**Kick-off: crop-spraying quadcopter**

Our customer is a spraying contractor with its own pilots and workshop. It flies the machines itself and pays for every repair. Its rice fields are too wet for tractors, so it wants a battery quadcopter that follows planned rows by day and night, sees obstacles and keeps its height over the crop.

**Work**
- 16 litres (16 kg) of spray a load.
- At least 5 L/min in total. Droplet size must be adjustable in flight, and flow must stop at the end of each row.
- At least six minutes of hover at full load on one battery.
- 48 V nominal, to suit the contractor's chargers, and 4.8 kW of continuous rotor power in total, which its field generators can keep up with.
- No more than 22 kg with battery and empty tank.

**Handling**
- It travels in a truck bed 1.45 m square, under a cover 550 mm high.
- One person changes tank and battery at the field's edge without tools. The full tank is carried by hand.
- A crash usually costs one arm. The crew must change it in the field with hex keys, within 30 minutes.

**Conditions**
- Landings at 3 g with a full load.
- Air up to 40 °C, mud, pesticide, and a rinse with a hose every evening.

**Business**
- 4,000 machines a year.
- Build cost of USD 3,000, bought parts included. Spare parts must be cheap enough to replace rather than mend.
- We make metal and plastic machinery and fit our own circuit boards. We can't lay up or cure carbon laminate, and final assembly is by hand.

Report any target that you can't meet, with the figure.

**Design reasoning**

**What a full load asks of four rotors**

22 kg plus 16 kg is 38 kg, or 93 N a rotor. At 2,600 rpm that takes 4.1 N m, so 4.1 × 272 rad/s = 1,116 W. The brief allows 1,200 W each.

A landing at 3 g puts about 300 N on each leg (40 kg × 29.4 / 4, allowing for some excess weight).

| Choice | Option | At the brief's limits | Verdict |
|---|---|---|---|
| Propeller | 30 inch | 1,116 × 36/30 = 1,339 W | over the limit |
| | 36 inch | 1,116 W | chosen |
| Arms | folding | a hinge in the path of up to 113 N m | not needed |
| | fixed, blades fold | 1.27 × 1.29 m | chosen |
| Tank | all above the deck | about 534 mm high | 16 mm to spare |
| | column down through the frame | 495 mm high | chosen |
| Droplets | pressure nozzles | size changes with flow | loses |
| | spinning discs | size set by speed | chosen |
| Flow | one pump, four valves | one fault stops all spraying | loses |
| | four peristaltic pumps | pinched tube is the valve | chosen |

The motors stand on a square of 1,100 mm, a 1,556 mm diagonal. That leaves 186 mm between tip circles.

**Sixteen litres around a battery**

The tank spans the centre of the rotors. Its column holds about 3.7 litres (182 cm² × 204 mm inside the wall), and the strainer sits at its foot. The last 5 mm of liquid is then 0.1 L, against 0.5 L on a flat floor of the tank's full plan.

The battery stands behind the column, under the tank's overhang. The tank therefore comes out first, which I accept because both are changed at the same stop. Keys and ribs run in rails, sprung detents keep the tank down, and a thumb latch keeps the battery down.

**Arms that pull out**

The arms are 40 × 1.2 mm tubes. At a peak thrust of 191 N, a rear arm sees 191 × 594 = 113 N m where its root sleeve ends. With a section modulus of 1,378 mm³ that is 82 MPa, against a yield strength of 276 in 6061-T6. Bending beyond the sleeve lifts the tip 7 mm; a 30 mm tube would rise 17 mm. A hover at 40 kg gives 42 MPa, against about 97 in fatigue, which covers a notch factor of 2.3 at the sleeve's end.

Bought carbon tubes of the same size would save 0.44 kg on all four arms, but cost several times as much, so the cost aim decides for aluminium.

Each root lies in two cast seats between 3 mm plates, under two screwed sliders. On a rear arm these are only 78 mm apart, and the outer one would take 1,976 N. A collar 157 mm from the inner seat brings this down to 982 N.

**Rotor, disc and pump drives**

| Axis | Needs | Has |
|---|---|---|
| Rotor, hover at 40 kg | 4.3 N m | 4.5 N m rated |
| Rotor, peak | 8.5 N m at 3,700 rpm | 9 N m |
| Disc, 8,500 rpm | 0.025 N m: liquid 0.020, seal 0.002, air 0.003 | 0.03 rated, 0.075 peak |
| Pump, 540 rpm | to be measured | 0.35 rated, 0.85 peak |

Thrust passes from the shaft's circlip into the lower 6001 bearing and a shoulder in the carrier. 191 N is small against that bearing's static rating of about 2.3 kN.

Blades pivot on M6 bolts between two 4 mm plates. Their pull is estimated at 4 kN, so a bolt sees 4,000 / (2 × 20.1) = 100 MPa in double shear at its thread.

Each disc hangs under its rotor, in the downwash. Seal friction and air drag, both estimated, would overload a motor of 0.02 N m by a quarter, so each disc has one of 0.03. The pumps draw from one manifold under the tank, and pesticide touches only tube and fittings there, not the mechanism.

**Power and liquid kept apart**

Thirteen 16 Ah cells give 48 V. Full thrust on all four rotors would take 320 A, which is all that the cells are rated for, and fuse and connector are rated at 200 A. A blown fuse drops the machine, so the flight controller caps the total at 200 A. That still lifts (200 / 119)^(2/3) = 1.4 times the full weight, and a single rotor can reach its peak while the others give way; whether it is enough in gusts has to be tested.

A reversed cell can catch fire. One tab of each cell is therefore 24 mm wide and the other 20 mm, in slots of 26 and 22 mm, so that it fits only one way. Two AWG4 leads run inside the side frames to copper bars in a gasketed compartment, with the speed controllers in finned cases below it.

Each arm carries three phase wires, signal wires and a 6 × 4 mm hose. The hose leaves under the root, outside the compartment. The rear arms also carry antenna feeders, which leave through the tube's flanks, where bending strains it least. The antennas stand 494 mm from the rotor axis, about 20 mm outside the tip circle.

Radios, obstacle camera, terrain radar and searchlights sit in the nose.

**What 4,000 a year pays for**

| Pieces | Material | Process, and what it asks |
|---|---|---|
| Deck plates | 7075-T6 | laser; flat, tapped |
| Side frames, pump bracket | 5052-H32 | laser and bend; bend radii |
| Arms, sleeves, skids, posts | 6061-T6 | sawn and drilled stock |
| Rear arm collars | 6061-T6 | milled from bar |
| Propeller clamps | 6061-T6 | stamped |
| Seats, sliders, motor castings, finned cases | A380 | die-cast; draft, bearing seats turned |
| Blades | PPS-GF40 | moulded; tool parts along the twisted chord |
| Legs, compartment, pump housing, cassettes | PA6-GF30 | moulded; even walls, draft |
| Nose covers, pod shells | ASA | moulded |
| Atomiser bodies | PP-GF30 | moulded |
| Discs, tank rails, latch | acetal | moulded |
| Tank | HDPE | blow-moulded; rounded corners |
| Battery case, lid | PC-ABS V0 | moulded |
| Pump rotors; rollers | zinc; bronze | die-cast; sintered |
| Seals | foam, EPDM, FKM | die-cut |
| Boards | FR4 | reflowed, varnished |

Pump and disc motors, rotor stators and magnets, cells, bearings, radios, sensors, connectors, hose and screws are bought.

**Building it, and changing an arm**

Seats, compartment, controllers and bars go on the lower plate, then front legs, pumps and nose modules. The upper plate closes the frame, and side frames, skids and tail follow. Finished arms slide in, then come covers, propellers, battery and tank.

To change an arm, lift out the tank and the battery, unsnap the canopy, and take off the arch (four screws) and the compartment cover (six). Unplug wires and hose, undo four slider screws, lift out both sliders, and pull. A rear arm has one collar screw more. Its two feeders must also be unplugged in the nose, with the chin off (four screws), and drawn back through a slit grommet.

**Against the brief**

| Target | Verdict |
|---|---|
| 16 L | estimated at 16.2 L; to be measured once the tank's shape is eased |
| 22 kg | missed: about 23.9 kg, estimated, though 16 Ah cells save 13 × 0.38 × 2/18 = 0.55 kg against 18 Ah. Will the contractor accept 23.9 kg? |
| 4.8 kW, 48 V | 48 V met (13 × 3.7), but the contractor must confirm that its chargers reach 54.6 V; power at its limit: the estimated 23.9 + 16 = 39.9 kg takes about 1,200 W a rotor until some liquid is gone, so mass must come off to leave a margin; to be tested |
| 5 L/min | 4 × 1.4 = 5.6 by calculation; to be tested |
| Droplet size, shut-off | speed is variable and the tube pinches shut; droplets and drips to be tested |
| Six minutes | 16 Ah × 0.8 / 119 A = 6.5 min by calculation, which leaves little for ageing: below 93% of its capacity a pack misses, so larger cells or a replacement age must be agreed; to be tested |
| 1.45 m square, 550 mm high | met: 1.27 × 1.29 m, 495 mm |
| Tool-free changes | no tools needed; carrying the full tank by hand is missed while its wall may thin to 0.1 mm; the connector's pull and the full tank's handle to be tested |
| Arm in 30 minutes | to be tested; a rear arm takes longest, as its antenna feeders must be threaded anew |
| Rows, night, obstacles, height | equipment fitted; to be tested |
| 3 g landing | 29 MPa estimated in the front legs; rear legs and a landing on one leg to be worked out; drop test needed |
| 40 °C, mud, pesticide, rinsing | to be tested; ASA, PC and PC-ABS may crack in pesticide solvents and need soak tests; one pump-board chip is estimated at 126 °C of its 150 in air of 45 °C |
| USD 3,000, cheap spares, 4,000 a year | not costed, nor are assembly hours worked out; both are due before release; aluminium arms and moulded blades and legs serve it |

Trade-offs and open points:
- Aluminium and filled plastics cost the 2 kg.
- The blade's eye is estimated at 92 MPa at full thrust, against about 190, and flutter at 4,300 rpm. Both need a spin test. A thrown blade can kill. Aircraft propellers are tested at twice their pull, where an eye 5.3 mm thick and 36 mm wide would see 2 × 129 = 258 MPa. This one is 7.3 mm thick and 37 mm wide, and sees 184. That leaves little, and less when hot or fatigued, so it needs a pull to 2 × 4 = 8 kN on the bench, as spinning that fast would pass the flutter speed. If it fails, the eye must grow.
- The blades' wave washers have a gap of only 0.7 mm, but a DIN 137 washer for M10 is about 1 mm thick. A thinner one or a taller bush is needed, and folding friction will scatter.
- The tank's wall may thin to about 0.1 mm at single spots. The tool needs a trial with a programmed parison. A burst would soak the bearer in pesticide, so the shape must be eased there until a full tank survives a drop test.
- Seal friction and air drag on the discs are only estimated, so a disc motor's heat at full flow needs a test. So does a rotor motor's at 40 °C, with 0.2 N m to spare.
- Rib roots in the legs are sharp and need a radius.
- The squeeze of the arm-root seals and the tank cap's wall beside its thread need checking.
- The pump housing's mould shuts at only 0.6 degrees along its hose slots, and will flash there as it wears, so the slots must lean more.
- The converters' stability is only calculated.

**Tank and blades before release**

The tank's eased shape isn't in the model that follows. The radii at its thin spots and the parison's program have to be worked out in the tool's trial. That holds up release, and so do the blades' pull and spin tests, the costing and the contractor's answer on 23.9 kg.

design.py (build123d, millimetres) builds the pieces and their assembly, and ends with product, the parts list, where each made piece names the folder of its shop programs. Its other words: bodies: what moves as one, the first standing still; joins: how the copies of a body hold; joints: a tree, each at 0 in the pose drawn; stops: copies that meet at the end of a range; followers: pushed along until they touch; springs: their two ends; order: each copy with the way it comes from, and how far; show: about six seconds of the product at work; limbs: a latch, tab or flap that bends as part of its piece; carries: the load of its use; yearly: how many are made in a year; spec: the ratings, loads, sizes and flows of such a product; drives: what moves each axis; tools: tool points with their payload; balances: it walks, flies, swims or balances; harnesses: wires and cables with their ends, holds and runs, cut to length. Part 1 of 4:

FILE: design.py
"""Crop-spraying quadcopter: 1556 mm diagonal, 36 inch folding propellers, 16 litre tank, four disc atomisers."""

import functools
import math

from build123d import *


# ---- Walls, draft and holes
WALL = 2  # moulded covers
DRAFT = 1
CAST_DRAFT = 1.5
SHUT_OFF = 3  # lean of an edge along which the halves of a mould shut on each other
COVE = WALL / 2  # radius of a moulding's inside corners
CLEAR = {2: 2.4, 2.5: 2.9, 3: 3.4, 4: 4.5, 5: 5.5, 6: 6.2}  # clearance hole for each screw
PILOT, PILOT_M4 = 2.5, 3.3  # for thread-forming screws
CLINCH_HOLE = 5.4  # for M4 self-clinching nuts
HEAD_ROOM = 8.5  # round the head of an M4 button screw
SUNK_HEAD, WASHER_M4 = 6.72, 0.8  # ISO 10642 M3, ISO 7089 M4
BOARD = 1.6

# ---- Arms: distances run along the arm from where it crosses the centre line
HALF_SPAN = 550
ARM_Z = 248
HEADING = {"front": 55, "rear": 145}
ARM_LENGTH = {kind: HALF_SPAN / math.sin(math.radians(a)) for kind, a in HEADING.items()}
ARM_ROOT = {kind: HALF_SPAN * (way - 1 / math.tan(math.radians(HEADING[kind]))) for kind, way in (("front", 1), ("rear", -1))}
# motor number: kind of arm, side, hand (1 is counter-clockwise), angle of the blades
ROTORS = {1: ("front", -1, 1, 113), 2: ("front", 1, -1, 52), 3: ("rear", 1, 1, 28), 4: ("rear", -1, -1, 106)}
TUBE_D, TUBE_WALL = 40, 1.2
TUBE_SHORT = 34  # the tube ends this far before the motor's axis
SLEEVE_D, SLEEVE_WALL = 44, 1.9
SLEEVE = {"front": (104, 229), "rear": (142, 365)}
SEATS = {"front": (114, 182), "rear": (152, 230)}
HOSE_HOLE = {"front": 148, "rear": 272}
HOSE_HOLE_D, PEG_HOLE_D, FEEDER_HOLE_D, MOUNT_PEG_D = 10.5, 4.2, 8, 6
ELBOW_Z, ELBOW_LEG = -7, 14  # the push-in elbow in the hose hole
FASTENER_AT, FASTENER_REACH, FASTENER_T, FASTENER_EAR, FASTENER_ROUND = 309, 40, 12, 29, 2
ANTENNA_AT = 465
ANTENNA_SCREW, ANTENNA_SEAT, ANTENNA_THREAD = 30, 34, 12
FEEDER_WAY = (47.2, 7)  # diameter and width of the channel that leads a feeder round to the arm's flank

# ---- Centre frame
PLATE, GAP = 3, 52
FLOOR, CEILING = ARM_Z - GAP / 2, ARM_Z + GAP / 2
UNDER, OVER = FLOOR - PLATE, CEILING + PLATE
SEAT_POST, SEAT_SCREW, SLIDER_H = 36, 26.5, 14
SIDE_IN, SIDE_T = 108, 4
SIDE_OUT = SIDE_IN + SIDE_T
PLATE_EDGE = [(243, 178), (228, 178), (215, 168), (85, 168), (64, 172), (30, 138), (-26, 138), (-38, 155), (-52, 147), (-52, SIDE_OUT + 0.5), (12, SIDE_OUT + 0.5)]
UPPER_NOSE, LOWER_NOSE = [(432, 64), (364, 138), (301, 138)], [(440, 58), (362, 134), (306, 134)]
POST, POST_X, POST_SCREW, EYE_POST = 12, (-44, 0), 8, (168, 158)
TAP_DEPTH = 8
SIDE_BEND_X, TAIL_X, SIDE_BEND, SIDE_RADIUS, SIDE_END = -226, -260, 58, 4, 14
SIDE_TOP = [(8, OVER), (-102, OVER), (-132, 312), (-205, 312)]
SIDE_BOTTOM = [(-205, 184), (-84, 184), (-36, 166), (8, 206)]
TAIL_Z, TAIL_DEPTH, TAIL_LAMP_Z, TAIL_SCREW = (184, 298), 34, 228, 24
TAIL_SCREWS = [(y, TAIL_LAMP_Z + z) for z in (-TAIL_SCREW, TAIL_SCREW) for y in (-TAIL_SCREW, TAIL_SCREW)]
SOCKET_SCREWS = [(y, 286) for y in (-TAIL_SCREW, TAIL_SCREW)]
LEAD_Z = 198
LEAD_TIES = [(-200, LEAD_Z, 0), (-95, LEAD_Z, 0), (-16, 230, 25)]  # x, z and slope of the battery leads inside the side frames
RAIL_LENGTH, RAIL_W, RAIL_WALL, RAIL_FLOOR, RAIL_FLARE, RAIL_DRAFT = 72, 36, 3.2, 2.5, 12, 0.6
NUT_BAR, NUT_PITCH = (56, 10, 5), 22

# ---- Landing gear: outer edge (x, z), inner edge (x, z), inboard y, outboard y
FRONT_LEG = [((258, UNDER), (148, UNDER), 130, 165), ((350, 146), (321, 136), 178, 214), ((264, 13), (242, 13), 228, 260)]
REAR_LEG = [((-192, 302), (-192, 222), SIDE_OUT, 120), ((-228, 284), (-222, 192), SIDE_OUT, 136), ((-402, 80), (-372, 68), 205, 242), ((-366, 13), (-340, 13), 228, 260)]
LEG_WALL, LEG_PAD, LEG_TAB, LEG_DRAFT = 3.2, 4, 4.4, 2.2
LEG_RIB = (1.4, 3.4)  # thickness at the rim and at the root
FRONT_LEG_AT = (216, 146)
REAR_LEG_WELLS, LEG_WELL_D = [(-208, 226), (-208, 276)], 9.6
FRONT_FOOT, REAR_FOOT = (185, 268), (-273, -370)  # toe, heel
SKID_Y, SKID_W, SKID_T, SKID_TOP, FOOT_H = 244, 32, 6, 11, 15
SKID_X, SKID_SCREWS = (-325, 235), (-301, 212)

# ---- Central compartment and what it holds
BAY = [(256, 58), (191, 104), (140, 104), (96, 41)]
BAY_LID = [(268, 54), (180, 116), (143, 116), (84, 32)]
BAY_LID_SCREWS = [(x, side * y) for x, y in ((261, 42), (163, 109), (91, 26)) for side in (1, -1)]
BAY_FLOOR_SCREWS = [(x, side * y) for x, y in ((247, 46), (165, 95)) for side in (1, -1)]
ESC_X, ESC_Y = {"front": 208, "rear": 147}, 44
CASE, CASE_DEPTH, CASE_FLANGE, CASE_RIM, FIN_H, FIN_PITCH = (58, 80), 12, 4, 6, 8, 7
CASE_SCREWS = [(x, y) for x in (-25.5, 25.5) for y in (-36.5, 36.5)]
CASE_BOARD, CASE_BOARD_Z = (43, 65), -9.6
CASE_BOARD_SCREWS = [(x, y) for x in (-16.5, 16.5) for y in (-27.5, 27.5)]
CASE_WINDOW, CASE_WINDOW_AT = (36, 54), -6
GASKET, RUBBER_SHEET, FOAM_SHEET = 1, 1.2, 1.5  # the gap, and what is squeezed into it
PLUS_Y, MINUS_Y = 18, 32
CONTROLLER_POSTS, POST_PIN = [(0, y - ESC_Y) for y in (PLUS_Y, MINUS_Y)], 3.6
BAR_Z, BAR_T, BAR_STUD, TERMINAL_WASHER = 230, 2, (129, 13), 1
POWER_POST, FEED_STANDOFF = 20, 8
HUB_AT, HUB_SIZE, HUB_Z = 191, (110, 72), 240
HUB_FEEDS, HUB_POSTS = [(162, PLUS_Y), (162, -MINUS_Y)], [(241, 30), (241, -30)]
PUMP_LEAD_HOLE = (78, 0)

# ---- Nose: x, half width and height of the crown
ROOF = [(90, 65, 408), (195, 74, 398), (290, 84, 373), (372, 94, 337), (440, 101, 296), (485, 105, 263)]
SHOULDER, CHEEK_SLOPE = (21, 10), 1.05
BELT_Z, BELT = 262, [(470, 72), (372, 160), (95, 160)]
CHIN_Z, CHIN_BACK, CHIN = 188, 307, [(430, 66), (365, 136), (316, 136)]
CANOPY_EDGE = [(205, 420), (198, 362), (214, 352), (226, 326), (292, 306), (305, 255)]
ARCH_EDGE = [(104, OVER), (142, OVER), (192, 316), (232, 322), (246, 420), (200, 420), (195, 362), (170, 344), (114, 290)]
EYE = [(284, 175), (292, 146), (364, 146), (434, 93), (452, 112), (385, 175)]
EYE_WALL, EYE_LEDGE, EYE_BACK = 3.6, 6, [(282, 420), *CANOPY_EDGE[-2:], (80, 255), (80, 420)]
ARCH_SCREWS = [(x, side * 162) for x in (116, 132) for side in (1, -1)]
ARCH_SLOT = 4.4  # takes up the scatter of the moulded span
REAR_PEG, REAR_PEG_Z, FRONT_PEG = (222, 48), 377, (420, 46)
CANOPY_STUDS = [(FRONT_PEG, OVER + 3), (REAR_PEG, REAR_PEG_Z + 3)]
CHIN_SCREWS = [(x, side * y) for x, y in ((330, 112), (402, 70)) for side in (1, -1)]
BADGES, BADGE_DEPTH = [((20, 43), (232, 0)), ((35, 18), (394, 66))], 0.6  # size and place of the recesses in the canopy
FLIGHT_X, MODULE_AT, MODULE = 330, (366, 48), (56, 44, 18)
OBSTACLE_X, OBSTACLE = 426, (28, 76, 28)
RADAR_X, RADAR_D, RADAR_H = 392, 44, 22
LIGHT_AT, LIGHT_ANGLE, LIGHT = (352, 108), 48, (22, 30, 20)
EAR = 6  # a module's screws stand this far outside its case

# ---- Pod: origin where the motor's axis meets the arm's, x outward
POD_R, POD_TOP, POD_BOTTOM, POD_NECK = 61, 26, -50, -84
MOUNT_Z, MOUNT_T = 21, 3
MOUNT_TOP = MOUNT_Z + MOUNT_T
CLAMP_X, CLAMP_H, SADDLE_FACE = (-63, -35), 14, -35.7
CLAMP_SCREWS = [(x, y) for x in (-57.5, -40.5) for y in (-25, 25)]
TOP_SCREW_R, TOP_SCREW_ANGLES = 50, (60, 120, 240, 300)
SHELL_SCREW_R, SHELL_SCREW_ANGLES = 52, (48, 130, 230, 312)
PAD_SEAT, PAD_TIP, PAD_SCREWS = 49, 90, [(y, 0) for y in (-16.5, -5.5, 5.5, 16.5)]
LAMP, LAMP_Y, LAMP_BOARD = (46, 24), 59.5, (41, 19)
SHELL_TOP = 66
INTAKES, INTAKE, INTAKE_R = 12, (10, 8.5), 40  # cooling air
PAD_GROOVES = (-22, 22)
HOSE_X = -24

# ---- Rotor motor
MOTOR_PCD, MOTOR_SCREW_ANGLES = 44, (45, 135, 225, 315)
BEARING = (12, 28, 8)  # ISO 15 size 6001
BEARING_Z, BEARING_SEATS = (28, 50), (27.98, 28.02)  # the lower bearing is pressed in; the upper one slides in, with retaining compound
STATOR_D, STATOR_H, STATOR_Z, STATOR_BORE, SLOTS, POLES = 80, 20, 38, 35, 24, 28
RING_D, RING_BORE = 91, 87
BELL_Z, BELL_TOP, PROP_PILOT = 63, 80, 14
PROP_SCREWS = [(x, y) for x in (-8, 8) for y in (-8, 8)]
COVER_SCREWS, COVER_TOP, VENTS, VANES = [(0, 28), (0, -28)], 76, 30, 10
PHASE_X, PHASE_SLOT = 33, (22, 15)

# ---- Propeller: radius, leading edge, trailing edge, thickness, pitch angle, rise
PIVOT_R, BLADE_ROOT_R, BLADE_ROOT_T, BUSH_D, BUSH_H, WASHER_T, PROP_PLATE = 35, 18.5, 7.3, 10, 12, 2, 4
BLADE = [(54, 16, -16, 7.2, 0, 0), (76, 19, -28, 6.6, 7, 0), (95, 21, -45, 6, 14, 0), (115, 23, -55, 5.4, 18, 0), (140, 25, -56, 5.4, 18, 0),
         (220, 26, -47, 5.3, 13, 0), (300, 23, -36, 5, 10, 1), (380, 20, -25, 4.1, 8, 2), (445, 16.5, -17.5, 2.4, 6.5, 3)]  # free of flutter to about 4300 rpm
WINGLET = (457, 10, -19, 1.8, 6.5, 10)
SHANK_END = 115  # the oval neck has become the airfoil at this radius
UPPER_CLAMP = [(60, 4), (42, 13.5), (29, 13.5), (22, 11), (12, 17)]  # a quarter of its outline
BLADE_FOLD = 120  # as far as a blade swings; it is stowed at 90
BLADE_Z = BELL_TOP + PROP_PLATE + BUSH_H - WASHER_T - BLADE_ROOT_T / 2

# ---- Atomiser
DAMPER_H, DAMPER_R, DAMPER_ANGLES = 3, 25, (45, 135, 225, 315)
SPRAY_TOP, SPRAY_D, SPRAY_PLATE, SPRAY_CAP = POD_BOTTOM - DAMPER_H, 37, -115, -123
SPRAY_MOTOR, SPRAY_SHAFT, SPRAY_SCREWS = (28, 32), 4, [(0, 9.5), (0, -9.5)]
SPINDLE_SEAL, SPRAY_DRAIN, SPRAY_SOCKET = (8, 2), 4, 8
DISC_D, DISC_Z, DISC_RIBS = 62, -131, 24

# ---- Tank
TANK_WALL, TANK_ROUND, TANK_BLEND = 2.4, 10, 2
TANK_PLAN = [(191, 85), (152, 136), (62, 159), (-90, 150), (-162, 74)]
TANK_BOTTOM, TANK_DECK, COLUMN_BOTTOM = 284, 452, 78
# each facet by three of its points, clockwise from outside
TANK_FACETS = [[(*TANK_PLAN[2], 393), (*TANK_PLAN[1], 408), (100, 68, TANK_DECK)], [(*TANK_PLAN[3], 408), (*TANK_PLAN[2], 393), (100, 68, TANK_DECK)],
               [(191, 80, 408), (191, -80, 408), (146, 0, TANK_DECK)], [(-162, -69, 408), (-162, 69, 408), (-114, 0, TANK_DECK)],
               [(191, -80, 366), (191, 80, 366), (108, 0, TANK_BOTTOM)]]
TANK_NOTCH = (-103, 358)
COLUMN = [(7, 60), (-12, 95.2), (-88, 95.2), (-100, 80)]
HANDLE, HANDLE_SECTION = [(-36, 430), (2, 484), (122, 484), (157, 418)], (26, 22)
NECK_X, DRAIN_X, STUB_D, NECK_H = -74, -48, 48, 22
NECK_D, NECK_CORE, NECK_PITCH, NECK_RING, CAP_RELIEF = 56, 52.6, 3, 18, (2, 6)  # M56 x 3
FILLER_D, CAP_D, CAP_H, CAP_HOLE = 40, 66, 24, 10
FILLER_RECESS, FILLER_RECESS_X = (140, 92, 3), -66
OUTLET_X, OUTLET_Z, OUTLET_D = 33, 272, 22
VALVE_LIFT, VALVE_SEAT_Z = 3, 250
TANK_RAIL_X, TANK_PAD = -70, (88, 120)
TANK_KEY, TANK_KEY_Z, TANK_KEY_CORNER, TANK_KEY_ROUND, TANK_PLAY = (18, 202), [(216, 240), (252, 274)], 6, 3, 0.5
TANK_RAIL_H, TANK_RAIL_SCREWS = 12, [(x, z) for x in (-14, 14) for z in (-22, -52)]
TONGUE, TONGUE_ROOT, DETENT, DETENT_SWING = (14, 3), -14, 2.6, 6
CAP_GASKET, CAP_SQUEEZED, CAP_FLANGE, VENT_D = 1.5, 1.2, 1.5, 3

# ---- Battery
BATTERY_X, BATTERY, BATTERY_Z, BATTERY_CORNER = -165, (114, 184), (60, 312, 354), 15
BATTERY_WALL, BATTERY_DRAFT, LID_DRAFT, LID_Z = 2.4, 0.6, 4, BATTERY_Z[1] + GASKET
BATTERY_COVE = BATTERY_WALL / 2
BATTERY_PANEL, PANEL_DEPTH = (44, 118), 3  # recessed between the corner columns
LID_FINS, LID_PADS = range(-48, 49, 12), [(-13, 69), (-13, -69)]
BATTERY_SCREWS = [(x, side * y) for x, y in ((53, 88), (-53, 88), (-80, 46)) for side in (1, -1)]
BATTERY_RAIL_TOP, RIM_T, RIM_END = 309, 3, -95.8
RIM_BLANK = (300, 300)  # a rim is blended into its wall, then trimmed to its outline
BATTERY_RIB, RIB_POINT = (20, 195.6), (68, 92)  # width and span of the ribs that run in the rails, and the heights of their points
LATCH, LATCH_ROOT, LATCH_TOP, LATCH_BASE, LATCH_HOOK, LATCH_SWING = (28, 2.8), 288, 356, 4, 2.8, 6.5
CELL, CELLS = (78, 11.5, 208), 13
TAB_BOARD, TAB_BOARD_Z, TAB_T, TAB_SLOT = (100, 156), 280, 0.4, (2, 1.2)  # a slot is 2 longer than its tab
PACK_POST, PACK_POST_HOLE, PACK_POSTS = 10, 4.3, [(0, 69), (36, 69), (0, -69), (-36, -69)]
BMS_SIZE, BMS_Z = (84, 156), TAB_BOARD_Z + BOARD + PACK_POST
PLUG_X, PLUG, PLUG_Z, PLUG_TOP, PLUG_POLE = -243, (22, 64), 298, 332, 13
PLUG_SCREWS = [(PLUG_X - BATTERY_X + 2, y) for y in (-27, 27)]
PACK_PADS, PACK_PAD_HOLE = [(-36, PLUG_POLE), (-36, -PLUG_POLE)], 6.5
KEYPAD_X, KEYPAD = -36, (16, 80)

# ---- Pumps
PUMP_X, PUMP_Z, PUMP_Y = 70, (180, 127), 68
PUMP_BOX, PUMP_BOX_Z = (20, 114, 104), 97
PUMP_MOTOR, PUMP_SHAFT, PUMP_MOTOR_SCREWS = (36, 48), 6, [(0, 14), (0, -14)]
TRACK_R, PUMP_TUBE_D, PUMP_TUBE_BORE, CASSETTE_H, CASSETTE_FLOOR = 23, 9.6, 6.4, 24, 3.5
ROLLER_D, ROLLER_R, ROLLER_PIN, ROLLER_ANGLES = 13, 14.1, (5, 20), (60, 180, 300)  # the rollers squeeze the tube's two walls from 3.2 to 2.4
ROLLER_Z, ROLLER_PLAY, ROTOR_DISC = (5.8, 21.7), 0.05, (42, 2)  # the flattened tube, 14 wide, lies between the rotor's disc and its flange
ROTOR_HUB, ROTOR_LOBE, ROTOR_FLAT, ROLLER_END_PLAY = 11, 6, 12, 0.15
PUMP_TUBE_R, PUMP_TUBE_Z, PUMP_LID_SCREW = TRACK_R - PUMP_TUBE_D / 2, sum(ROLLER_Z) / 2, (28, 0)
BRACKET_T, BRACKET_X, BRACKET_WEB, BRACKET_TAB = 2, 106, (114, 210), (44, 96, 92)
BRACKET_SCREWS = [(x, side * 83) for x in (51, 72) for side in (1, -1)]
PUMP_BOX_SCREWS = [(x, side * y) for x, y in ((56, 109), (96, 109), (16, 80)) for side in (1, -1)]
HOSE_SLOT = 8
PUMP_BOARD, PUMP_BOARD_Z = (90, 90), 162
PUMP_BOARD_SCREWS = [(u, v) for u in (-40, 40) for v in (-40, 40)]


# ======== Features that many pieces share

ADD, CUT, KEEP = Mode.ADD, Mode.SUBTRACT, Mode.INTERSECT
SIDE_VIEW = Plane.XZ  # x and z as drawn; it extrudes toward -y
UP, DOWN, AHEAD, ASTERN = (0, 0, 1), (0, 0, -1), (1, 0, 0), (-1, 0, 0)


def tan(angle):
    return math.tan(math.radians(angle))


def polar(r, angles):
    return [(r * math.cos(math.radians(a)), r * math.sin(math.radians(a))) for a in angles]


def both_sides(half):
    return [*half, *((x, -y) for x, y in reversed(half))]


def both_ends(half):
    return [*half, *((-x, y) for x, y in reversed(half))]


def on_arm(kind, side, along, across=0):
    """A point in plan, along an arm and across it toward the tail."""
    (c, s), = polar(1, [HEADING[kind]])
    return ARM_ROOT[kind] + along * c - across * s, side * (along * s + across * c)


def level(z):
    return Plane.XY.offset(z)


def outline(points, plane=Plane.XY, r=0, inset=0):
    """A closed polygon with rounded corners."""
    area = sum(a[0] * b[1] - b[0] * a[1] for a, b in zip(points, [*points[1:], points[0]]))
    with BuildSketch(plane) as sketch:
        Polygon(*(points if area > 0 else points[::-1]), align=None)
        if inset:
            offset(amount=-inset, kind=Kind.INTERSECTION)
        if r:
            fillet(sketch.vertices(), r)
    return sketch.sketch


def oblong(size, at=(0, 0), corner=0):
    """The corners of a rectangle, chamfered if asked."""
    w, h = size[0] / 2, size[1] / 2
    half = [(w, h - corner), (w - corner, h), (corner - w, h), (-w, h - corner)] if corner else [(w, h), (-w, h)]
    return [(at[0] + x, at[1] + y) for x, y in both_sides(half)]


def prism(points, z0, z1, r=0, draft=0, inset=0, mode=ADD, plane=Plane.XY):
    """An outline extruded from z0 to z1; with draft it narrows on the way."""
    start = outline(points, plane.offset(z0), r, inset)
    if not draft:
        return extrude(start, z1 - z0, dir=plane.z_dir, mode=mode)
    lean = abs(z1 - z0) * tan(draft)
    return loft([start, outline(points, plane.offset(z1), r and max(r - lean, 0.5), inset + lean)], ruled=True, mode=mode)


def block(size, z0, z1, at=(0, 0), **how):
    return prism(oblong(size, at), z0, z1, **how)


def turned(profile, spots=((0, 0),), mode=ADD, plane=Plane.XY, coves=()):
    """A profile of (radius, height) revolved at each spot; its corners under coves are rounded."""
    section = outline(profile, SIDE_VIEW)
    for r, z in coves:
        section = section.face().fillet_2d(COVE, section.vertices().sort_by_distance((r, 0, z))[:1])
    solid = revolve(section, Axis.Z, mode=Mode.PRIVATE)
    with Locations(*(plane.location * Pos(spot) for spot in spots)):
        add(solid, mode=mode)


def bosses(spots, d, z0, z1, draft=DRAFT, **how):
    """Round bosses, d across at z0."""
    turned([(0, z0), (d / 2, z0), (d / 2 - abs(z1 - z0) * tan(draft), z1), (0, z1)], spots, **how)


def holes(spots, d, z0, z1, draft=0, plane=Plane.XY):
    bosses(spots, d, z0, z1, draft, mode=CUT, plane=plane)


def sleeve(d, bore, z0, z1, **how):
    turned([(bore / 2, z0), (d / 2, z0), (d / 2, z1), (bore / 2, z1)], **how)


def spokes(points, count, z0, z1, first=0, mode=ADD, **how):
    """A prism repeated round the z axis."""
    solid = prism(points, z0, z1, mode=Mode.PRIVATE, **how)
    with PolarLocations(0, count, first):
        add(solid, mode=mode)


def flatted(d, flat, z0, z1, mode=ADD, draft=0):
    """A shaft or bore with one flat, that far from its axis."""
    with BuildSketch(level(z0)) as sketch:
        Circle(d / 2)
        with Locations((flat + d / 2, 0)):
            Rectangle(d, d, mode=CUT)
    extrude(sketch.sketch, z1 - z0, taper=draft, mode=mode)


def hexagon(across):
    return polar(across / math.sqrt(3), range(0, 360, 60))


def ring(d, bore, h):
    with BuildPart() as piece:
        sleeve(d, bore, 0, h)
    return piece.part


def other_hand(shape):
    with BuildPart() as piece:
        add(shape)
        mirror(about=Plane.XZ, mode=Mode.REPLACE)
    return piece.part


# ======== Nose


@functools.cache
def nose_roof(depth):
    """Crown, shoulders and cheeks of the nose, that far under the outer surface."""
    sections = []
    for k, (x, half, z) in enumerate(ROOF):
        before, after = ROOF[max(k - 1, 0)], ROOF[min(k + 1, len(ROOF) - 1)]
        drop = depth * math.hypot(1, (after[2] - before[2]) / (after[0] - before[0]))
        y, low = half + SHOULDER[0], z - SHOULDER[1]
        side = [(half - 0.2 * depth, z - drop), (y - 0.6 * depth, low - 0.85 * drop), (180, low - CHEEK_SLOPE * (180 - y) - 1.45 * drop), (180, 150)]
        sections.append(outline([*side, *((-u, v) for u, v in reversed(side))], Plane.YZ.offset(x)))
    with BuildPart() as roof:
        loft(sections)
    return roof.part


@functools.cache
def nose_skin(depth):
    """The faceted nose above its belt line."""
    with BuildPart() as skin:
        add(nose_roof(depth))
        prism(both_sides(BELT), BELT_Z - depth, 420, draft=2, inset=depth, mode=KEEP)
    return skin.part


def make_canopy():
    with BuildPart() as pegs:  # bosses for the studs that snap into grommets
        for spot, z in CANOPY_STUDS:
            turned([(0, z + 8), (PILOT / 2, z + 8), (PILOT / 2, z), (3.6, z), (4.1, z + 40), (0, z + 40)], both_sides([spot]))
        add(nose_skin(WALL / 2), mode=KEEP)
    with BuildPart() as recesses:
        for size, at in BADGES:
            crown = next(z for x, _, z in ROOF if x > at[0])
            block(size, crown, 420, at=at, r=2, draft=-DRAFT)
        add(nose_skin(BADGE_DEPTH), mode=CUT)
    with BuildPart() as canopy:
        add(nose_skin(0))
        add(nose_skin(WALL), mode=CUT)
        add(recesses.part, mode=CUT)
        prism([*CANOPY_EDGE, (80, 255), (80, 420)], -200, 200, plane=SIDE_VIEW, mode=CUT)
        for side in (1, -1):
            prism([(x, side * y) for x, y in EYE], BELT_Z - 5, 400, draft=SHUT_OFF, mode=CUT)
        add(pegs.part)
    return canopy.part


@functools.cache
def make_left_eye():
    """Searchlight window, with a ledge that is bonded under the canopy."""
    with BuildPart() as rebate:
        block((260, 160), BELT_Z - 1, 390, at=(370, 120))
        add(nose_skin(WALL), mode=CUT)
        prism(EYE, BELT_Z - 5, 400, draft=SHUT_OFF, inset=0.15, mode=CUT)
    with BuildPart() as eye:
        add(nose_skin(0))
        add(nose_skin(EYE_WALL), mode=CUT)
        prism(EYE, BELT_Z - 5, 400, draft=SHUT_OFF, inset=-EYE_LEDGE, mode=KEEP)
        prism(EYE_BACK, -200, 200, plane=SIDE_VIEW, mode=CUT)
        add(rebate.part, mode=CUT)
    return eye.part


def make_right_eye():
    return other_hand(make_left_eye())


def make_antenna_frame():
    """The black arch between canopy and tank."""
    wells = both_sides([REAR_PEG])
    with BuildPart() as room:
        add(nose_skin(5.2))
        bosses(wells, 19, REAR_PEG_Z - PLATE, 410, draft=-3, mode=CUT)
    with BuildPart() as arch:
        add(nose_skin(WALL + 0.4))
        add(room.part, mode=CUT)
        prism(ARCH_EDGE, -200, 200, plane=SIDE_VIEW, mode=KEEP)
        for side in (1, -1):  # feet
            block((30, 12), OVER, OVER + 3, at=(124, side * 161.5), r=1, draft=2)
        holes(wells, 14, REAR_PEG_Z, 410, draft=-3)
        holes(wells, 7, REAR_PEG_Z - 4, REAR_PEG_Z + 1)
        with BuildSketch(level(OVER)):
            with Locations(*ARCH_SCREWS):
                SlotOverall(ARCH_SLOT, CLEAR[3], rotation=90)
        extrude(amount=3, mode=CUT)
    return arch.part


def make_chin(windows=True):
    belt = both_sides([*BELT[:2], (CHIN_BACK, BELT[1][1])])
    with BuildPart() as chin:
        loft([outline(both_sides(CHIN), level(CHIN_Z)), outline(belt, level(BELT_Z))], ruled=True)
        with BuildPart(mode=CUT) as room:
            loft([outline(both_sides(CHIN), level(CHIN_Z + WALL), inset=1.5), outline(belt, level(BELT_Z), inset=2.2)], ruled=True)
            fillet(room.edges().filter_by_position(Axis.Z, CHIN_Z, BELT_Z - 1), COVE)
        if windows:
            prism([(-139, UNDER - 0.5), (139, UNDER - 0.5), (153, BELT_Z + 1), (-153, BELT_Z + 1)], 300, 320, plane=Plane.YZ, mode=CUT)  # the deck passes here
            block((40, OBSTACLE[1] - 4), FLOOR, BELT_Z + 5, at=(444, 0), draft=-2, mode=CUT)  # obstacle unit's window
        bosses(CHIN_SCREWS, 12, CHIN_Z + 1, UNDER)
        holes(CHIN_SCREWS, 8.4, CHIN_Z, UNDER - 3, draft=DRAFT)
        holes(CHIN_SCREWS, CLEAR[3], UNDER - 4, UNDER)
        radar = both_sides([(RADAR_X, RADAR_D / 2 + EAR)])
        bosses(radar, 6.5, CHIN_Z + 1, CHIN_Z + 8)
        holes(radar, PILOT, CHIN_Z, CHIN_Z + 8)
        holes([(RADAR_X, 0)], 16, CHIN_Z, CHIN_Z + WALL)
    return chin.part


# ======== Pod


def pod_body(way, depth):
    """The upper (1) or lower (-1) half of a pod, that far under its surface."""
    r = POD_R - depth
    if way > 0:
        bowl = [(r, 0), (r - 0.6, 16 - 0.3 * depth), (55.5 - 0.6 * depth, POD_TOP - depth), (0, POD_TOP - depth)]
    else:
        bowl = [(r, 0), (r - 0.6, -15 + 0.3 * depth), (47 - 0.8 * depth, -37 + 0.6 * depth), (33 - 0.5 * depth, POD_BOTTOM + depth), (0, POD_BOTTOM + depth)]
    shoulders, inside = [], depth == WALL
    off_seam = lambda edge: abs(edge.center().Z) > 1
    for x, half in ((-30, 45), (-70 + depth, 33)):
        side = [(half - depth, 0), (half - 0.8 - depth, way * (20 - 0.4 * depth)), (half - 8 - 0.4 * depth, way * (POD_TOP - 0.3 - depth))]
        shoulders.append(outline([*side, *((-y, z) for y, z in reversed(side))], Plane.YZ.offset(x)))
    with BuildPart() as half:
        turned([(0, POD_NECK + depth), (24 - depth, POD_NECK + depth), (25.2 - depth, -60), (0, -60)], plane=Plane.YZ)
        split(bisect_by=Plane.XY, keep=Keep.TOP if way > 0 else Keep.BOTTOM)
        split(bisect_by=Plane((POD_NECK + 0.1 + depth, 0, 0), z_dir=(1, 0, -way * tan(DRAFT))))
        if inside:
            fillet(half.faces().sort_by(Axis.X)[0].edges().filter_by(off_seam), COVE)
        turned([(0, 0), *bowl], coves=bowl[-2:-1] if inside else ())
        with BuildPart() as shoulder:
            loft(shoulders, ruled=True)
            split(bisect_by=Plane((-69.9 + depth, 0, 0), z_dir=(1, 0, -way * tan(DRAFT))))
            if inside:
                fillet(shoulder.faces().sort_by(Axis.X)[0].edges().filter_by(off_seam), COVE)
        with BuildPart() as bezels:  # round the lamps
            block((LAMP[0] + 10 - 2 * depth, 2 * (LAMP_Y + WALL + 0.3 - depth)), 0, way * (17 - depth), draft=DRAFT)
            if inside:
                fillet(bezels.edges().filter_by(off_seam), COVE)
    return half.part


def pod_windows(way):
    """The openings for the arm, the lamps and the pad."""
    with BuildPart(mode=Mode.PRIVATE) as windows:
        bosses([(0, 0)], TUBE_D + 0.4, POD_NECK - 2, POD_NECK + 4, draft=0, plane=Plane.YZ)
        split(bisect_by=Plane.XY, keep=Keep.TOP if way > 0 else Keep.BOTTOM)
        split(bisect_by=Plane((POD_NECK - 1.8, 0, 0), z_dir=(1, 0, -way * tan(SHUT_OFF))))
        for side in (1, -1):
            block((LAMP[0] + 1.5, 8), 0, way * (LAMP[1] / 2 + 0.2), at=(0, side * (LAMP_Y + 2.5)), draft=SHUT_OFF)
        block((20, 65.4), 0, way * 9.6, at=(57.5, 0), draft=SHUT_OFF)
    return windows.part


def pod_shell(way):
    """What both shells have: wall, windows, and the ribs behind the lamps."""
    add(pod_body(way, 0))
    add(pod_body(way, WALL), mode=CUT)
    add(pod_windows(way), mode=CUT)
    for x, y in both_sides([(-25, LAMP_Y - 2.6), (25, LAMP_Y - 2.6)]):
        block((4.5, 1.4), way * 4, way * 16, at=(x, y), draft=-0.6)


def make_upper_shell():
    spots = polar(SHELL_SCREW_R, SHELL_SCREW_ANGLES)
    with BuildPart() as shell:
        pod_shell(1)
        bosses(spots, 6, 0, POD_TOP - 1, draft=-0.6)
        holes(spots, PILOT - 0.1, 10, 0, draft=-0.6)
        holes(spots, 3.4, 10, POD_TOP, draft=-0.6)
        holes([(0, 0)], RING_D + 2, POD_TOP - 2.6, POD_TOP)
        holes(polar(TOP_SCREW_R, TOP_SCREW_ANGLES), CLEAR[3], POD_TOP - 2.6, POD_TOP)
    return shell.part


def intakes():
    """Slots in the lower shell's cone: 1400 mm2 for the motor's air, and the pod's drains."""
    with BuildPart(mode=Mode.PRIVATE) as slots:
        spokes(oblong(INTAKE, (INTAKE_R, 0)), INTAKES, POD_BOTTOM + 16, POD_BOTTOM, first=180 / INTAKES, r=2, draft=DRAFT, inset=-0.2)
    return slots.part


def make_lower_shell():
    spots, dampers = polar(SHELL_SCREW_R, SHELL_SCREW_ANGLES), polar(DAMPER_R, DAMPER_ANGLES)
    with BuildPart() as wells:
        bosses(spots, 9.6, 0, -45, draft=-DRAFT)
        add(pod_body(-1, WALL / 2), mode=KEEP)
    with BuildPart() as shell:
        pod_shell(-1)
        add(wells.part)
        holes(spots, 6.4, -WALL, -50, draft=-DRAFT)
        holes(spots, CLEAR[3], -3, 0)
        bosses(dampers, 6.5, POD_BOTTOM + 1, POD_BOTTOM + 8)
        holes(dampers, PILOT + 0.1, POD_BOTTOM, POD_BOTTOM + 8, draft=0.6)
        add(intakes(), mode=CUT)
        bosses([(0, 0)], 27.2, POD_BOTTOM + 1, POD_BOTTOM + 8)  # a collar keeps water off the atomiser
        holes([(0, 0)], 24, POD_BOTTOM, POD_BOTTOM + 8, draft=DRAFT)
        holes([(HOSE_X, 0)], 10, POD_BOTTOM, POD_BOTTOM + 3)
    return shell.part


def make_top_shell():
    spots, foot = polar(TOP_SCREW_R, TOP_SCREW_ANGLES), POD_TOP + 7
    with BuildPart() as shell:
        profile = [(52.4, POD_TOP), (54.4, POD_TOP), (54, foot - 0.5), (50.4, foot + 2.5), (49.8, SHELL_TOP), (48.2, SHELL_TOP), (47.7, foot), (52.2, foot - 2)]
        turned(profile, coves=profile[-1:])
        bosses(spots, 6.6, foot, POD_TOP)
        holes(spots, PILOT, POD_TOP, foot + 0.6)
    return shell.part


def make_pod_pad():
    """The bumper; the floor of its recess is screwed to the motor mount."""
    rows = [(31, 110, 36, 5), (62, 96, 32, 6), (81, 76, 25, 5), (PAD_TIP, 65, 20, 3)]  # x, width, height, corner
    with BuildPart() as pad:
        loft([outline(oblong((w, h), corner=c), Plane.YZ.offset(x)) for x, w, h, c in rows], ruled=True)
        for y, way in both_sides([(y, 1) for y in PAD_GROOVES]):
            loft([outline(oblong((1 + 2 * x * tan(DRAFT), 2), (y, way * h / 2)), Plane.YZ.offset(x)) for x, _, h, _ in rows], ruled=True, mode=CUT)
        loft([outline(oblong((w - 7, h - 6), corner=c - 1.5), Plane.YZ.offset(x - 1)) for x, w, h, c in [*rows[:2], (73, 84, 28, 5.5)]], ruled=True, mode=CUT)
        holes([(0, 0)], 2 * POD_R + 0.2, -30, 30)
        block((62, 17), PAD_SEAT, 78, draft=-DRAFT, r=3, plane=Plane.YZ)
        block((56, 11), PAD_SEAT + 3, PAD_TIP + 1, draft=-DRAFT, r=1.5, plane=Plane.YZ, mode=CUT)
        holes(PAD_SCREWS, CLEAR[3], PAD_SEAT, PAD_SEAT + 3, plane=Plane.YZ)
    return pad.part


def make_lamp_lens():
    """Its flange's front is z = 0; the board sits on the step inside."""
    with BuildPart() as lens:
        block((LAMP[0] + 4, LAMP[1] + 4), -1.5, 0, r=1)
        block(LAMP, 0, 4.5, r=2, draft=3)
        block(LAMP_BOARD, 0, 2.8, inset=0.8, r=1, draft=3, mode=CUT)
        block(LAMP_BOARD, -1.5, 0, inset=-0.2, mode=CUT)
    return lens.part


def make_cooling_cover():
    """Fits closely round the bell's hub and turns with it; its vanes draw air up through the windings and throw it out at the rim."""
    under = COVER_TOP - WALL
    with BuildPart() as cover:
        turned([(11, COVER_TOP), (44, COVER_TOP), (49.6, COVER_TOP - 2.6), (49.7, COVER_TOP - 4), (43.5, COVER_TOP - 4), (42, under), (11, under)])
        spokes([(44, 1), (49.3, 2.4), (49.3, -2.4), (44, -1)], VENTS, COVER_TOP - 4, SHELL_TOP + 1, draft=DRAFT)
        spokes(oblong((12, 1.4), (38.5, 0)), VANES, under, SHELL_TOP + 1, first=2 * 360 / VENTS, draft=DRAFT)
        holes(PROP_SCREWS, 9.4, under, COVER_TOP)
        holes(polar(PIVOT_R, (0, 180)), 12.2, under, COVER_TOP)  # room for the pivot nuts
        holes(COVER_SCREWS, CLEAR[3], under, COVER_TOP)
    return cover.part


def blade_section(r, lead, trail, thick, pitch, rise):
    """A cambered section with a blunt nose and a 0.8 mm trailing edge, thickest where the lift acts; at the neck it is a full oval, centred on the blade's pull."""
    airfoil = [(0, 0), (0.05, 0.66), (0.17, 0.97), (0.35, 0.96), (0.62, 0.36), (1, 0)]  # along the chord, share of the thickness
    oval = [(0, 0), (0.08, 0.85), (0.3, 1), (0.7, 1), (0.92, 0.85), (1, 0)]
    neck = max(SHANK_END - r, 0) / (SHANK_END - BLADE[0][0])
    shape = [[a + (b - a) * neck for a, b in zip(*pair)] for pair in zip(airfoil, oval)]
    camber, faces = 0.002 * pitch * (lead - trail), []
    for way in (1, -1):
        across = [(lead + (trail - lead) * u, u, share) for u, share in shape]
        faces.append([(y, rise + y * tan(pitch) + 4 * camber * u * (1 - u) + way * (0.4 + share * (thick / 2 - 0.4))) for y, u, share in across][::way])
    with BuildSketch(Plane.YZ.offset(r - PIVOT_R)) as section:
        with BuildLine():
            for face, other in zip(faces, faces[::-1]):
                add(Edge.make_spline([Vector(point) for point in face], parameters=list(range(len(shape)))))
                Line(face[-1], other[0])
        make_face()
    return section.sketch


def blade_rows(count=18):
    """Rows at even steps between the given ones: a loft through uneven sections bulges."""
    rows, first, last = [], BLADE[0][0], BLADE[-1][0]
    for k in range(count):
        r = first + (last - first) * k / (count - 1)
        a, b = next(pair for pair in zip(BLADE, BLADE[1:]) if r <= pair[1][0] + 1e-6)
        rows.append([u + (v - u) * (r - a[0]) / (b[0] - a[0]) for u, v in zip(a, b)])
    return rows


@functools.cache
def make_blade_ccw():
    face = BLADE_ROOT_T / 2
    with BuildPart() as blade:
        loft([blade_section(*row) for row in blade_rows()])
        loft([blade.faces().sort_by(Axis.X)[-1], blade_section(*WINGLET)], ruled=True)
        extrude(blade.faces().sort_by(Axis.X)[0], BLADE_ROOT_R - BUSH_D / 2)
        turned(both_sides([(0, face), (BLADE_ROOT_R - 0.12, face), (BLADE_ROOT_R, 0.2)]))
        prism(both_sides([(-BLADE_ROOT_R - 1, face), (0.35 - BLADE_ROOT_R, face), (0.3 - BLADE_ROOT_R, 0.2)]), -6, 6, plane=SIDE_VIEW, mode=CUT)  # flat for the gate
        holes([(0, 0)], BUSH_D + 0.2, -5, 5)
    return blade.part


def make_blade_cw():
    return other_hand(make_blade_ccw())


# ======== Atomiser


def hose_notch():
    return block((18, 10), SPRAY_TOP + 1, SPRAY_TOP - 14, at=(HOSE_X, 0), draft=SHUT_OFF, mode=Mode.PRIVATE)


def make_atomiser_body():
    r = SPRAY_D / 2
    with BuildPart() as body:
        turned([(r - WALL - 0.05, SPRAY_PLATE + SPRAY_DRAIN), (r - WALL, SPRAY_PLATE), (r, SPRAY_PLATE), (r + 0.7, SPRAY_TOP - 16), (r + 2.6, SPRAY_TOP - 3), (30, SPRAY_TOP - 3), (30.5, SPRAY_TOP),
                (r + 1, SPRAY_TOP), (r + 0.7 - WALL, SPRAY_TOP - 16)], coves=[(r + 2.6, SPRAY_TOP - 3)])
        for angle in (0, 22, 68, 90, 112, 158, 202, 248, 270, 292, 338):  # gussets under the flange
            plane = Plane.XY.rotated((0, 0, angle))
            loft([outline(oblong((9, 2), (24.8, 0)), plane.offset(SPRAY_TOP - 2.5)), outline(oblong((1, 1.4), (r - 0.2, 0)), plane.offset(SPRAY_TOP - 19))], ruled=True)
        add(hose_notch(), mode=CUT)
        spokes(oblong((6, 5), (r, 0)), 3, SPRAY_PLATE, SPRAY_PLATE + SPRAY_DRAIN, draft=2, mode=CUT)  # drains
        holes(polar(DAMPER_R, DAMPER_ANGLES), CLEAR[3], SPRAY_TOP - 3, SPRAY_TOP)
    return body.part


def teardrop(z0, z1, inset=0, mode=ADD, draft=0):
    """The outline of the atomiser's foot, which reaches out under the hose."""
    big, small = SPRAY_D / 2 + 1.8 - inset, 6 - inset
    angle = 180 - math.degrees(math.acos((big - small) / -HOSE_X))
    (bx, by), (sx, sy) = polar(big, [angle])[0], polar(small, [angle])[0]
    with BuildSketch(level(z0)) as sketch:
        with BuildLine():
            ThreePointArc((bx, -by), (big, 0), (bx, by))
            Line((bx, by), (HOSE_X + sx, sy))
            ThreePointArc((HOSE_X + sx, sy), (HOSE_X - small, 0), (HOSE_X + sx, -sy))
            Line((HOSE_X + sx, -sy), (bx, -by))
        make_face()
    extrude(sketch.sketch, z1 - z0, taper=draft, mode=mode)


def make_atomiser_plate():
    """Carries the motor, its shaft seal and the hose barb"""
    top = SPRAY_PLATE
    with BuildPart() as plate:
        teardrop(top - 3, top)
        sleeve(SPRAY_D - 2 * WALL - 0.2, SPRAY_MOTOR[0] + 0.6, top, top + 2)  # locates body and motor
        turned([(0, top), (2.4, top), (2.1, top + 8), (0, top + 8)], [(HOSE_X, 0)])
        holes([(HOSE_X, 0)], 2.8, top - 3, top + 8, draft=0.5)
        holes([(0, 0)], SPRAY_SHAFT + 0.6, top - 3, top)
        holes([(0, 0)], SPINDLE_SEAL[0] - 0.25, top - SPINDLE_SEAL[1], top)
        holes(SPRAY_SCREWS, CLEAR[3], top - 3, top)
    return plate.part


def make_feed_cap():
    """The chamber under the motor that leads the liquid to the disc's well."""
    top = SPRAY_PLATE - 3
    with BuildPart() as cap:
        teardrop(top + 1.5, top - 1.5, inset=-1.4)
        teardrop(top - 1.5, SPRAY_CAP, draft=2)
        teardrop(top + 1.5, top, inset=-0.15, mode=CUT)
        teardrop(top, SPRAY_CAP + WALL, inset=WALL, mode=CUT)
        holes([(0, 0)], 13, SPRAY_CAP, top)
    return cap.part


def make_spray_disc():
    r = DISC_D / 2
    with BuildPart() as disc:
        turned([(0, DISC_Z), (11, DISC_Z), (15, DISC_Z + 2), (r, DISC_Z + 2), (r, DISC_Z + 3.6), (14.5, DISC_Z + 3.6), (10.5, DISC_Z + 1.8), (4, DISC_Z + 1.8),
                (3.8, DISC_Z + 9), (0, DISC_Z + 9)])
        spokes(oblong((14, 1), (r - 7.5, 0)), DISC_RIBS, DISC_Z + 3.6, DISC_Z + 5)
        flatted(SPRAY_SHAFT + 0.05, 1.55, DISC_Z + 2, DISC_Z + 9, mode=CUT)
        holes([(0, 0)], CLEAR[2], DISC_Z, DISC_Z + 2)
    return disc.part


# ======== Landing gear


def leg_plane(outer, inner):
    """The plane and the width of a leg's section."""
    a, b = Vector(outer[0], 0, outer[1]), Vector(inner[0], 0, inner[1])
    return Plane(a, b - a, (b - a).cross(Vector(0, 1, 0))), (b - a).length


def leg_loft(rows, wall=0, mode=ADD):
    """A faceted leg through its rows; with a wall, the channel in its inboard side."""
    sections = []
    for k, (outer, inner, y0, y1) in enumerate(rows):
        (plane, width), slant = leg_plane(outer, inner), []
        for edge in (0, 1):  # how obliquely the section cuts each flank
            runs = [Vector(row[edge][0] - rows[k][edge][0], 0, row[edge][1] - rows[k][edge][1]) for row in rows[max(k - 1, 0):k + 2] if row is not rows[k]]
            slant.append(len(runs) / sum(run.normalized().cross(plane.x_dir).length for run in runs))
        lean, facet = (y1 - y0) * tan(LEG_DRAFT), min(4, (y1 - y0) / 3)
        flank = [(wall, y0 - wall), (wall + lean, y1 - facet - 0.6 * wall), (0.6 * wall + lean + facet, y1 - 1.15 * wall)]
        points = [*((u * slant[0], y) for u, y in flank), *((width - u * slant[1], y) for u, y in reversed(flank))]
        sections.append(outline(points, plane))
    solid = loft(sections, ruled=True, mode=Mode.PRIVATE)
    floor = Plane((0, SKID_Y - SKID_W / 2 - 3, FOOT_H), z_dir=(0, -tan(LEG_DRAFT), 1))
    add(split(solid, floor, mode=Mode.PRIVATE) if wall else solid, mode=mode)


def between(first, second, share):
    """The row of a leg that lies so far from one row to the next."""
    mix = lambda u, v: u + (v - u) * share
    return (*(tuple(map(mix, first[k], second[k])) for k in (0, 1)), mix(first[2], second[2]), mix(first[3], second[3]))


def leg_channel(rows, *bays):
    """Hollows a leg but for zigzag ribs, which keep it from twisting; a bay is two rows and the number of ribs between them."""
    with BuildPart(mode=Mode.PRIVATE) as channel:
        leg_loft(rows, LEG_WALL)
        ribs = [(rows[-2], rows[-2], 0)]  # one straight across the knee
        ribs += [(between(a, b, (k + 0.15) / count), between(a, b, (k + 0.85) / count), k % 2) for a, b, count in bays for k in range(count)]
        for start, end, edge in ribs:
            (x0, z0), (x1, z1) = start[edge], end[1 - edge]
            across, sections = Vector(z0 - z1, 0, x1 - x0).normalized() / 2, []
            for y, sink, thick in zip((2, 3), (1.5, -1), LEG_RIB):
                a, b = Vector(x0, start[y] + sink, z0), Vector(x1, end[y] + sink, z1)
                sections.append(Face(Wire.make_polygon([a + across * thick, b + across * thick, b - across * thick, a - across * thick])))
            loft(sections, ruled=True, mode=CUT)
    add(channel.part, mode=CUT)


def shoe(toe, heel):
    """A foot, and its pocket for the end of the skid bar."""
    y0, y1, way = SKID_Y - SKID_W / 2 - 2, SKID_Y + SKID_W / 2 + 3.4, math.copysign(1, heel - toe)
    rise, lean = (y1 - y0) * tan(2), (y1 - y0) * tan(SHUT_OFF)
    view = lambda y, x0, x1, z0, z1: outline([(x0, z0), (x1, z0), (x1, z1), (x0, z1)], SIDE_VIEW.offset(-y))
    outside = [view(y0, toe, heel, 0, FOOT_H), view(y1, toe + way * lean, heel - way, rise, FOOT_H)]
    pocket = [view(y0, toe - way, heel - 3.2 * way, 3.4, SKID_TOP), view(y1 - 3.2, toe - way, heel - 4.2 * way, 3.4 + rise, SKID_TOP)]
    return [loft(sections, ruled=True, mode=Mode.PRIVATE) for sections in (outside, pocket)]


def foot(toe, heel, screw_x, drilled):
    for solid, mode in zip(shoe(toe, heel), (ADD, CUT)):
        add(solid, mode=mode)
    if drilled:
        holes([(screw_x, SKID_Y)], CLEAR[4], SKID_TOP - 1, FOOT_H)


def nut_row(x, y, along_x=True):
    return [(x + k * NUT_PITCH * along_x, y + k * NUT_PITCH * (not along_x)) for k in (-1, 0, 1)]


def rail_screws():
    return nut_row(BATTERY_X, BATTERY_RAIL_TOP - RAIL_LENGTH / 2, along_x=False)


def leg_wells(grow=0):
    with BuildPart(mode=Mode.PRIVATE) as wells:
        bosses(REAR_LEG_WELLS, LEG_WELL_D + grow, grow - SIDE_OUT - LEG_TAB, -REAR_LEG[1][3], draft=-LEG_DRAFT, plane=SIDE_VIEW)
    return wells.part

@functools.cache
def make_left_front_leg(drilled=True):
    root, knee, ankle = FRONT_LEG
    under_pad = (between(root, knee, LEG_PAD / (UNDER - knee[0][1]))[0], *between(root, knee, LEG_PAD / (UNDER - knee[1][1]))[1:])
    with BuildPart() as leg:
        leg_loft(FRONT_LEG)
        leg_channel([under_pad, knee, ankle], (between(root, knee, 0.25), knee, 3), (knee, between(knee, ankle, 0.9), 3))
        foot(*FRONT_FOOT, SKID_SCREWS[1], drilled)
        if drilled:
            holes(nut_row(*FRONT_LEG_AT), CLEAR[4], UNDER - LEG_PAD - 0.2, UNDER)
            holes([EYE_POST], HEAD_ROOM, UNDER - LEG_PAD - 0.2, UNDER)
    return leg.part


def make_right_front_leg(drilled=True):
    return other_hand(make_left_front_leg(drilled))


@functools.cache
def make_left_rear_leg(drilled=True):
    """Screws through the tab and two in wells in the root share the landing's moment."""
    start, root, knee, ankle = REAR_LEG
    screws, front = rail_screws(), BATTERY_X + 12
    with BuildPart() as wells:
        bosses(REAR_LEG_WELLS, LEG_WELL_D + 5, -SIDE_OUT, -root[3], draft=-LEG_DRAFT, plane=SIDE_VIEW)
        leg_loft(REAR_LEG, LEG_WALL / 4, KEEP)
    with BuildPart() as leg:
        leg_loft(REAR_LEG)
        prism([(front, 240), (front, 304), (-194, 304), (-194, 224)], -SIDE_OUT, -SIDE_OUT - LEG_TAB, r=3, draft=4, plane=SIDE_VIEW)
        first = between(start, root, 0.1)
        leg_channel([first, root, knee, ankle], (root, knee, 4), (knee, between(knee, ankle, 0.8), 1))
        add(wells.part)
        add(leg_wells(), mode=CUT)
        foot(*REAR_FOOT, SKID_SCREWS[0], drilled)
        if drilled:
            holes([*screws, *REAR_LEG_WELLS], CLEAR[4], -SIDE_OUT, -SIDE_OUT - LEG_TAB, plane=SIDE_VIEW)
    return leg.part


def make_right_rear_leg(drilled=True):
    return other_hand(make_left_rear_leg(drilled))


def make_skid_bar():
    with BuildPart() as bar:
        block((SKID_X[1] - SKID_X[0], SKID_W), -SKID_T / 2, SKID_T / 2, at=(sum(SKID_X) / 2, 0))
        fillet(bar.edges().filter_by(Axis.X), 2)
        holes([(x, 0) for x in SKID_SCREWS], 4, -SKID_T, SKID_T)
    return bar.part


# ======== Tank


@functools.cache
def tank_skin(depth):
    """The closed tank, that far under its outer surface."""
    grow = TANK_ROUND - depth
    with BuildPart() as column:
        prism(both_sides(COLUMN), COLUMN_BOTTOM + TANK_ROUND, TANK_BOTTOM + 30, inset=TANK_ROUND)
        offset(amount=grow, kind=Kind.ARC)
    thinned = 0.9 * depth  # the wall stretches into the keys
    keys, reach = [], TANK_KEY[1] / 2 - thinned
    for z0, z1 in TANK_KEY_Z:  # they run in the rails
        with BuildPart() as key:
            block((TANK_KEY[0], z1 - z0), -reach, reach, at=(TANK_RAIL_X, (z0 + z1) / 2), r=TANK_KEY_CORNER - thinned, inset=thinned, plane=SIDE_VIEW)
            fillet(key.faces().filter_by(Axis.Y).edges(), TANK_KEY_ROUND - depth / 6)
        keys.append((key.part, 0.8))
    with BuildPart() as handle:
        with BuildLine(SIDE_VIEW) as path:
            FilletPolyline(*HANDLE, radius=16)
        start = path.wire()
        sweep(outline(oblong(HANDLE_SECTION), Plane(start @ 0, (0, 1, 0), start % 0), r=8 - depth, inset=depth), start)
    with BuildPart() as tank:
        prism(both_sides(TANK_PLAN), TANK_BOTTOM + TANK_ROUND, TANK_DECK - TANK_ROUND, inset=TANK_ROUND)
        for corners in TANK_FACETS:
            a, b, c = map(Vector, corners)
            out = (c - a).cross(b - a).normalized()
            for side in (1, -1) if abs(out.Y) > 0.01 else (1,):
                split(bisect_by=Plane((a.X, side * a.Y, a.Z), z_dir=(out.X, side * out.Y, out.Z)).offset(-TANK_ROUND), keep=Keep.BOTTOM)
        offset(amount=grow, kind=Kind.ARC)
        block(FILLER_RECESS[:2], TANK_DECK - FILLER_RECESS[2] - depth, TANK_DECK + 1, at=(FILLER_RECESS_X, 0), r=8, draft=-55, inset=-depth * tan(17.5), mode=CUT)
        block((200, 200), -200, 200, at=(TANK_NOTCH[0] - 100, TANK_NOTCH[1] - 100), inset=-depth, r=6 + depth, plane=SIDE_VIEW, mode=CUT)  # over the battery
        fillet(tank.edges(Select.NEW), 4.5 - depth)
        for hollow, blend in ((column.part, TANK_BLEND + depth / 4), (handle.part, TANK_BLEND), *keys):
            add(hollow)
            fillet(tank.edges(Select.NEW), blend + depth)
        for x, d, z0, z1 in ((NECK_X, STUB_D, TANK_DECK - 20, TANK_DECK + NECK_H - depth), (DRAIN_X, STUB_D, COLUMN_BOTTOM + 20, COLUMN_BOTTOM - NECK_H - depth),
                             (OUTLET_X, OUTLET_D + 10, TANK_BOTTOM + 20, OUTLET_Z + depth)):
            with BuildPart() as stub:
                bosses([(x, 0)], d - 2 * depth, z0, z1, draft=0)
                if depth:  # a blown wall fills its inner corners
                    fillet(stub.edges().filter_by(GeomType.CIRCLE), 2)
            fillet(tank.edges(Select.NEW), TANK_BLEND + depth)
    return tank.part


def make_tank():
    with BuildPart() as tank:
        add(tank_skin(0))
        add(tank_skin(TANK_WALL), mode=CUT)
        holes([(NECK_X, 0)], FILLER_D, TANK_DECK, TANK_DECK + NECK_H)
        holes([(OUTLET_X, 0)], OUTLET_D, OUTLET_Z, TANK_BOTTOM)
    return tank.part


def make_neck_ring():
    return ring(NECK_D, STUB_D, NECK_RING)


def make_tank_cap(threaded=True):
    """Its inner floor is z = 0; the same cap closes filler and drain."""
    r, bore = NECK_D / 2 + 3.6, NECK_CORE / 2
    with BuildPart() as cap:
        turned([(0, 0), (0, 3), (r - 2.4, 3), (r - 0.4, 1), (r, 3 - CAP_H), (bore + 0.2, 3 - CAP_H), (bore, 0)])
        spokes(oblong((4, 4), (CAP_D / 2 - 2, 0)), 12, 3 - CAP_H, -1, draft=2)
        if threaded:
            holes([(0, 0)], NECK_D, 3 - CAP_H, -CAP_RELIEF[1])
            holes([(0, 0)], NECK_D + 0.3, -CAP_RELIEF[0], -CAP_RELIEF[1])  # run-out
            holes([(0, 0)], CAP_HOLE, 0, 3)  # the gauge's breather snaps through it; the strainer's floor shuts it at the drain
    return cap.part


# ======== Battery


def battery_plan(corner=BATTERY_CORNER):
    """Four corner columns with recessed panels between them."""
    (w, h), (u, v) = ([size / 2 for size in sizes] for sizes in (BATTERY, BATTERY_PANEL))
    return both_sides(both_ends([(w - PANEL_DEPTH, v), (w, v + PANEL_DEPTH), (w, h - corner), (w - corner, h), (u + PANEL_DEPTH, h), (u, h - PANEL_DEPTH)]))


def battery_rim(z0, z1, mode=ADD):
    """The flange of case, gasket and lid: it rests on the rails, shuts the plug's hood below, and goes under the latch."""
    w, h, hood = BATTERY[0] / 2, BATTERY[1] / 2, PLUG[1] / 2 + 19
    prism(both_sides([*both_ends([(w, h), (RAIL_W / 2, h), (RAIL_W / 2, SIDE_IN - 1.5)]), (-w, hood), (RIM_END, hood)]), z0, z1, r=4, mode=mode)


def plug_window(z0, z1, inset):
    block(PLUG, z0, z1, at=(PLUG_X - BATTERY_X, 0), r=3, inset=inset, mode=CUT)


def battery_ribs(depth):
    """The hollow guide ribs, and the points with which they find the rails' mouths."""
    top, (tip, heel) = BATTERY_Z[1], RIB_POINT
    sections = [outline(oblong(BATTERY_RIB), level(z), r=2 - depth / 2, inset=depth + (top - z) * tan(BATTERY_DRAFT)) for z in (top, heel)]
    sections.append(outline(oblong((8, BATTERY_RIB[1] - 21)), level(tip + depth), r=1, inset=0.85 * depth))
    return [loft(pair, ruled=True, mode=Mode.PRIVATE) for pair in (sections[:2], sections[1:])]


def make_battery_case():
    (bottom, top, _), (ribs, points) = BATTERY_Z, battery_ribs(0)
    with BuildPart() as case:
        prism(battery_plan(), top, bottom + 4, r=4, draft=BATTERY_DRAFT)
        add(ribs)
        fillet(case.edges(Select.NEW).sort_by(SortBy.LENGTH)[-4:], BATTERY_COVE)
        add(points)
        block(RIM_BLANK, top, top - RIM_T)
        fillet(case.edges(Select.NEW).filter_by_position(Axis.Z, bottom, top - 1), BATTERY_COVE)
        battery_rim(top, bottom, KEEP)
        bosses(BATTERY_SCREWS, 6.6, top - 1, top - 10)
        for x in (-40, 40):  # feet
            block((3, 140), bottom + 5, bottom, at=(x, 0), draft=2)
        with BuildPart(mode=CUT) as room:
            prism(battery_plan(), top, bottom + 6.5, r=4, draft=BATTERY_DRAFT, inset=BATTERY_WALL)
            fillet(room.edges().group_by(Axis.Z)[0], BATTERY_COVE)
        add(battery_ribs(BATTERY_WALL), mode=CUT)
        plug_window(top - RIM_T, top, -0.3)
        holes(BATTERY_SCREWS, PILOT + 0.1, top, top - 10, draft=0.6)
    return case.part


def make_battery_gasket():
    with BuildPart() as gasket:
        battery_rim(0, FOAM_SHEET)
        prism(battery_plan(), 0, FOAM_SHEET, r=3, inset=4, mode=CUT)
        plug_window(0, FOAM_SHEET, 0.3)
        holes(BATTERY_SCREWS, CLEAR[3], 0, FOAM_SHEET)
    return gasket.part
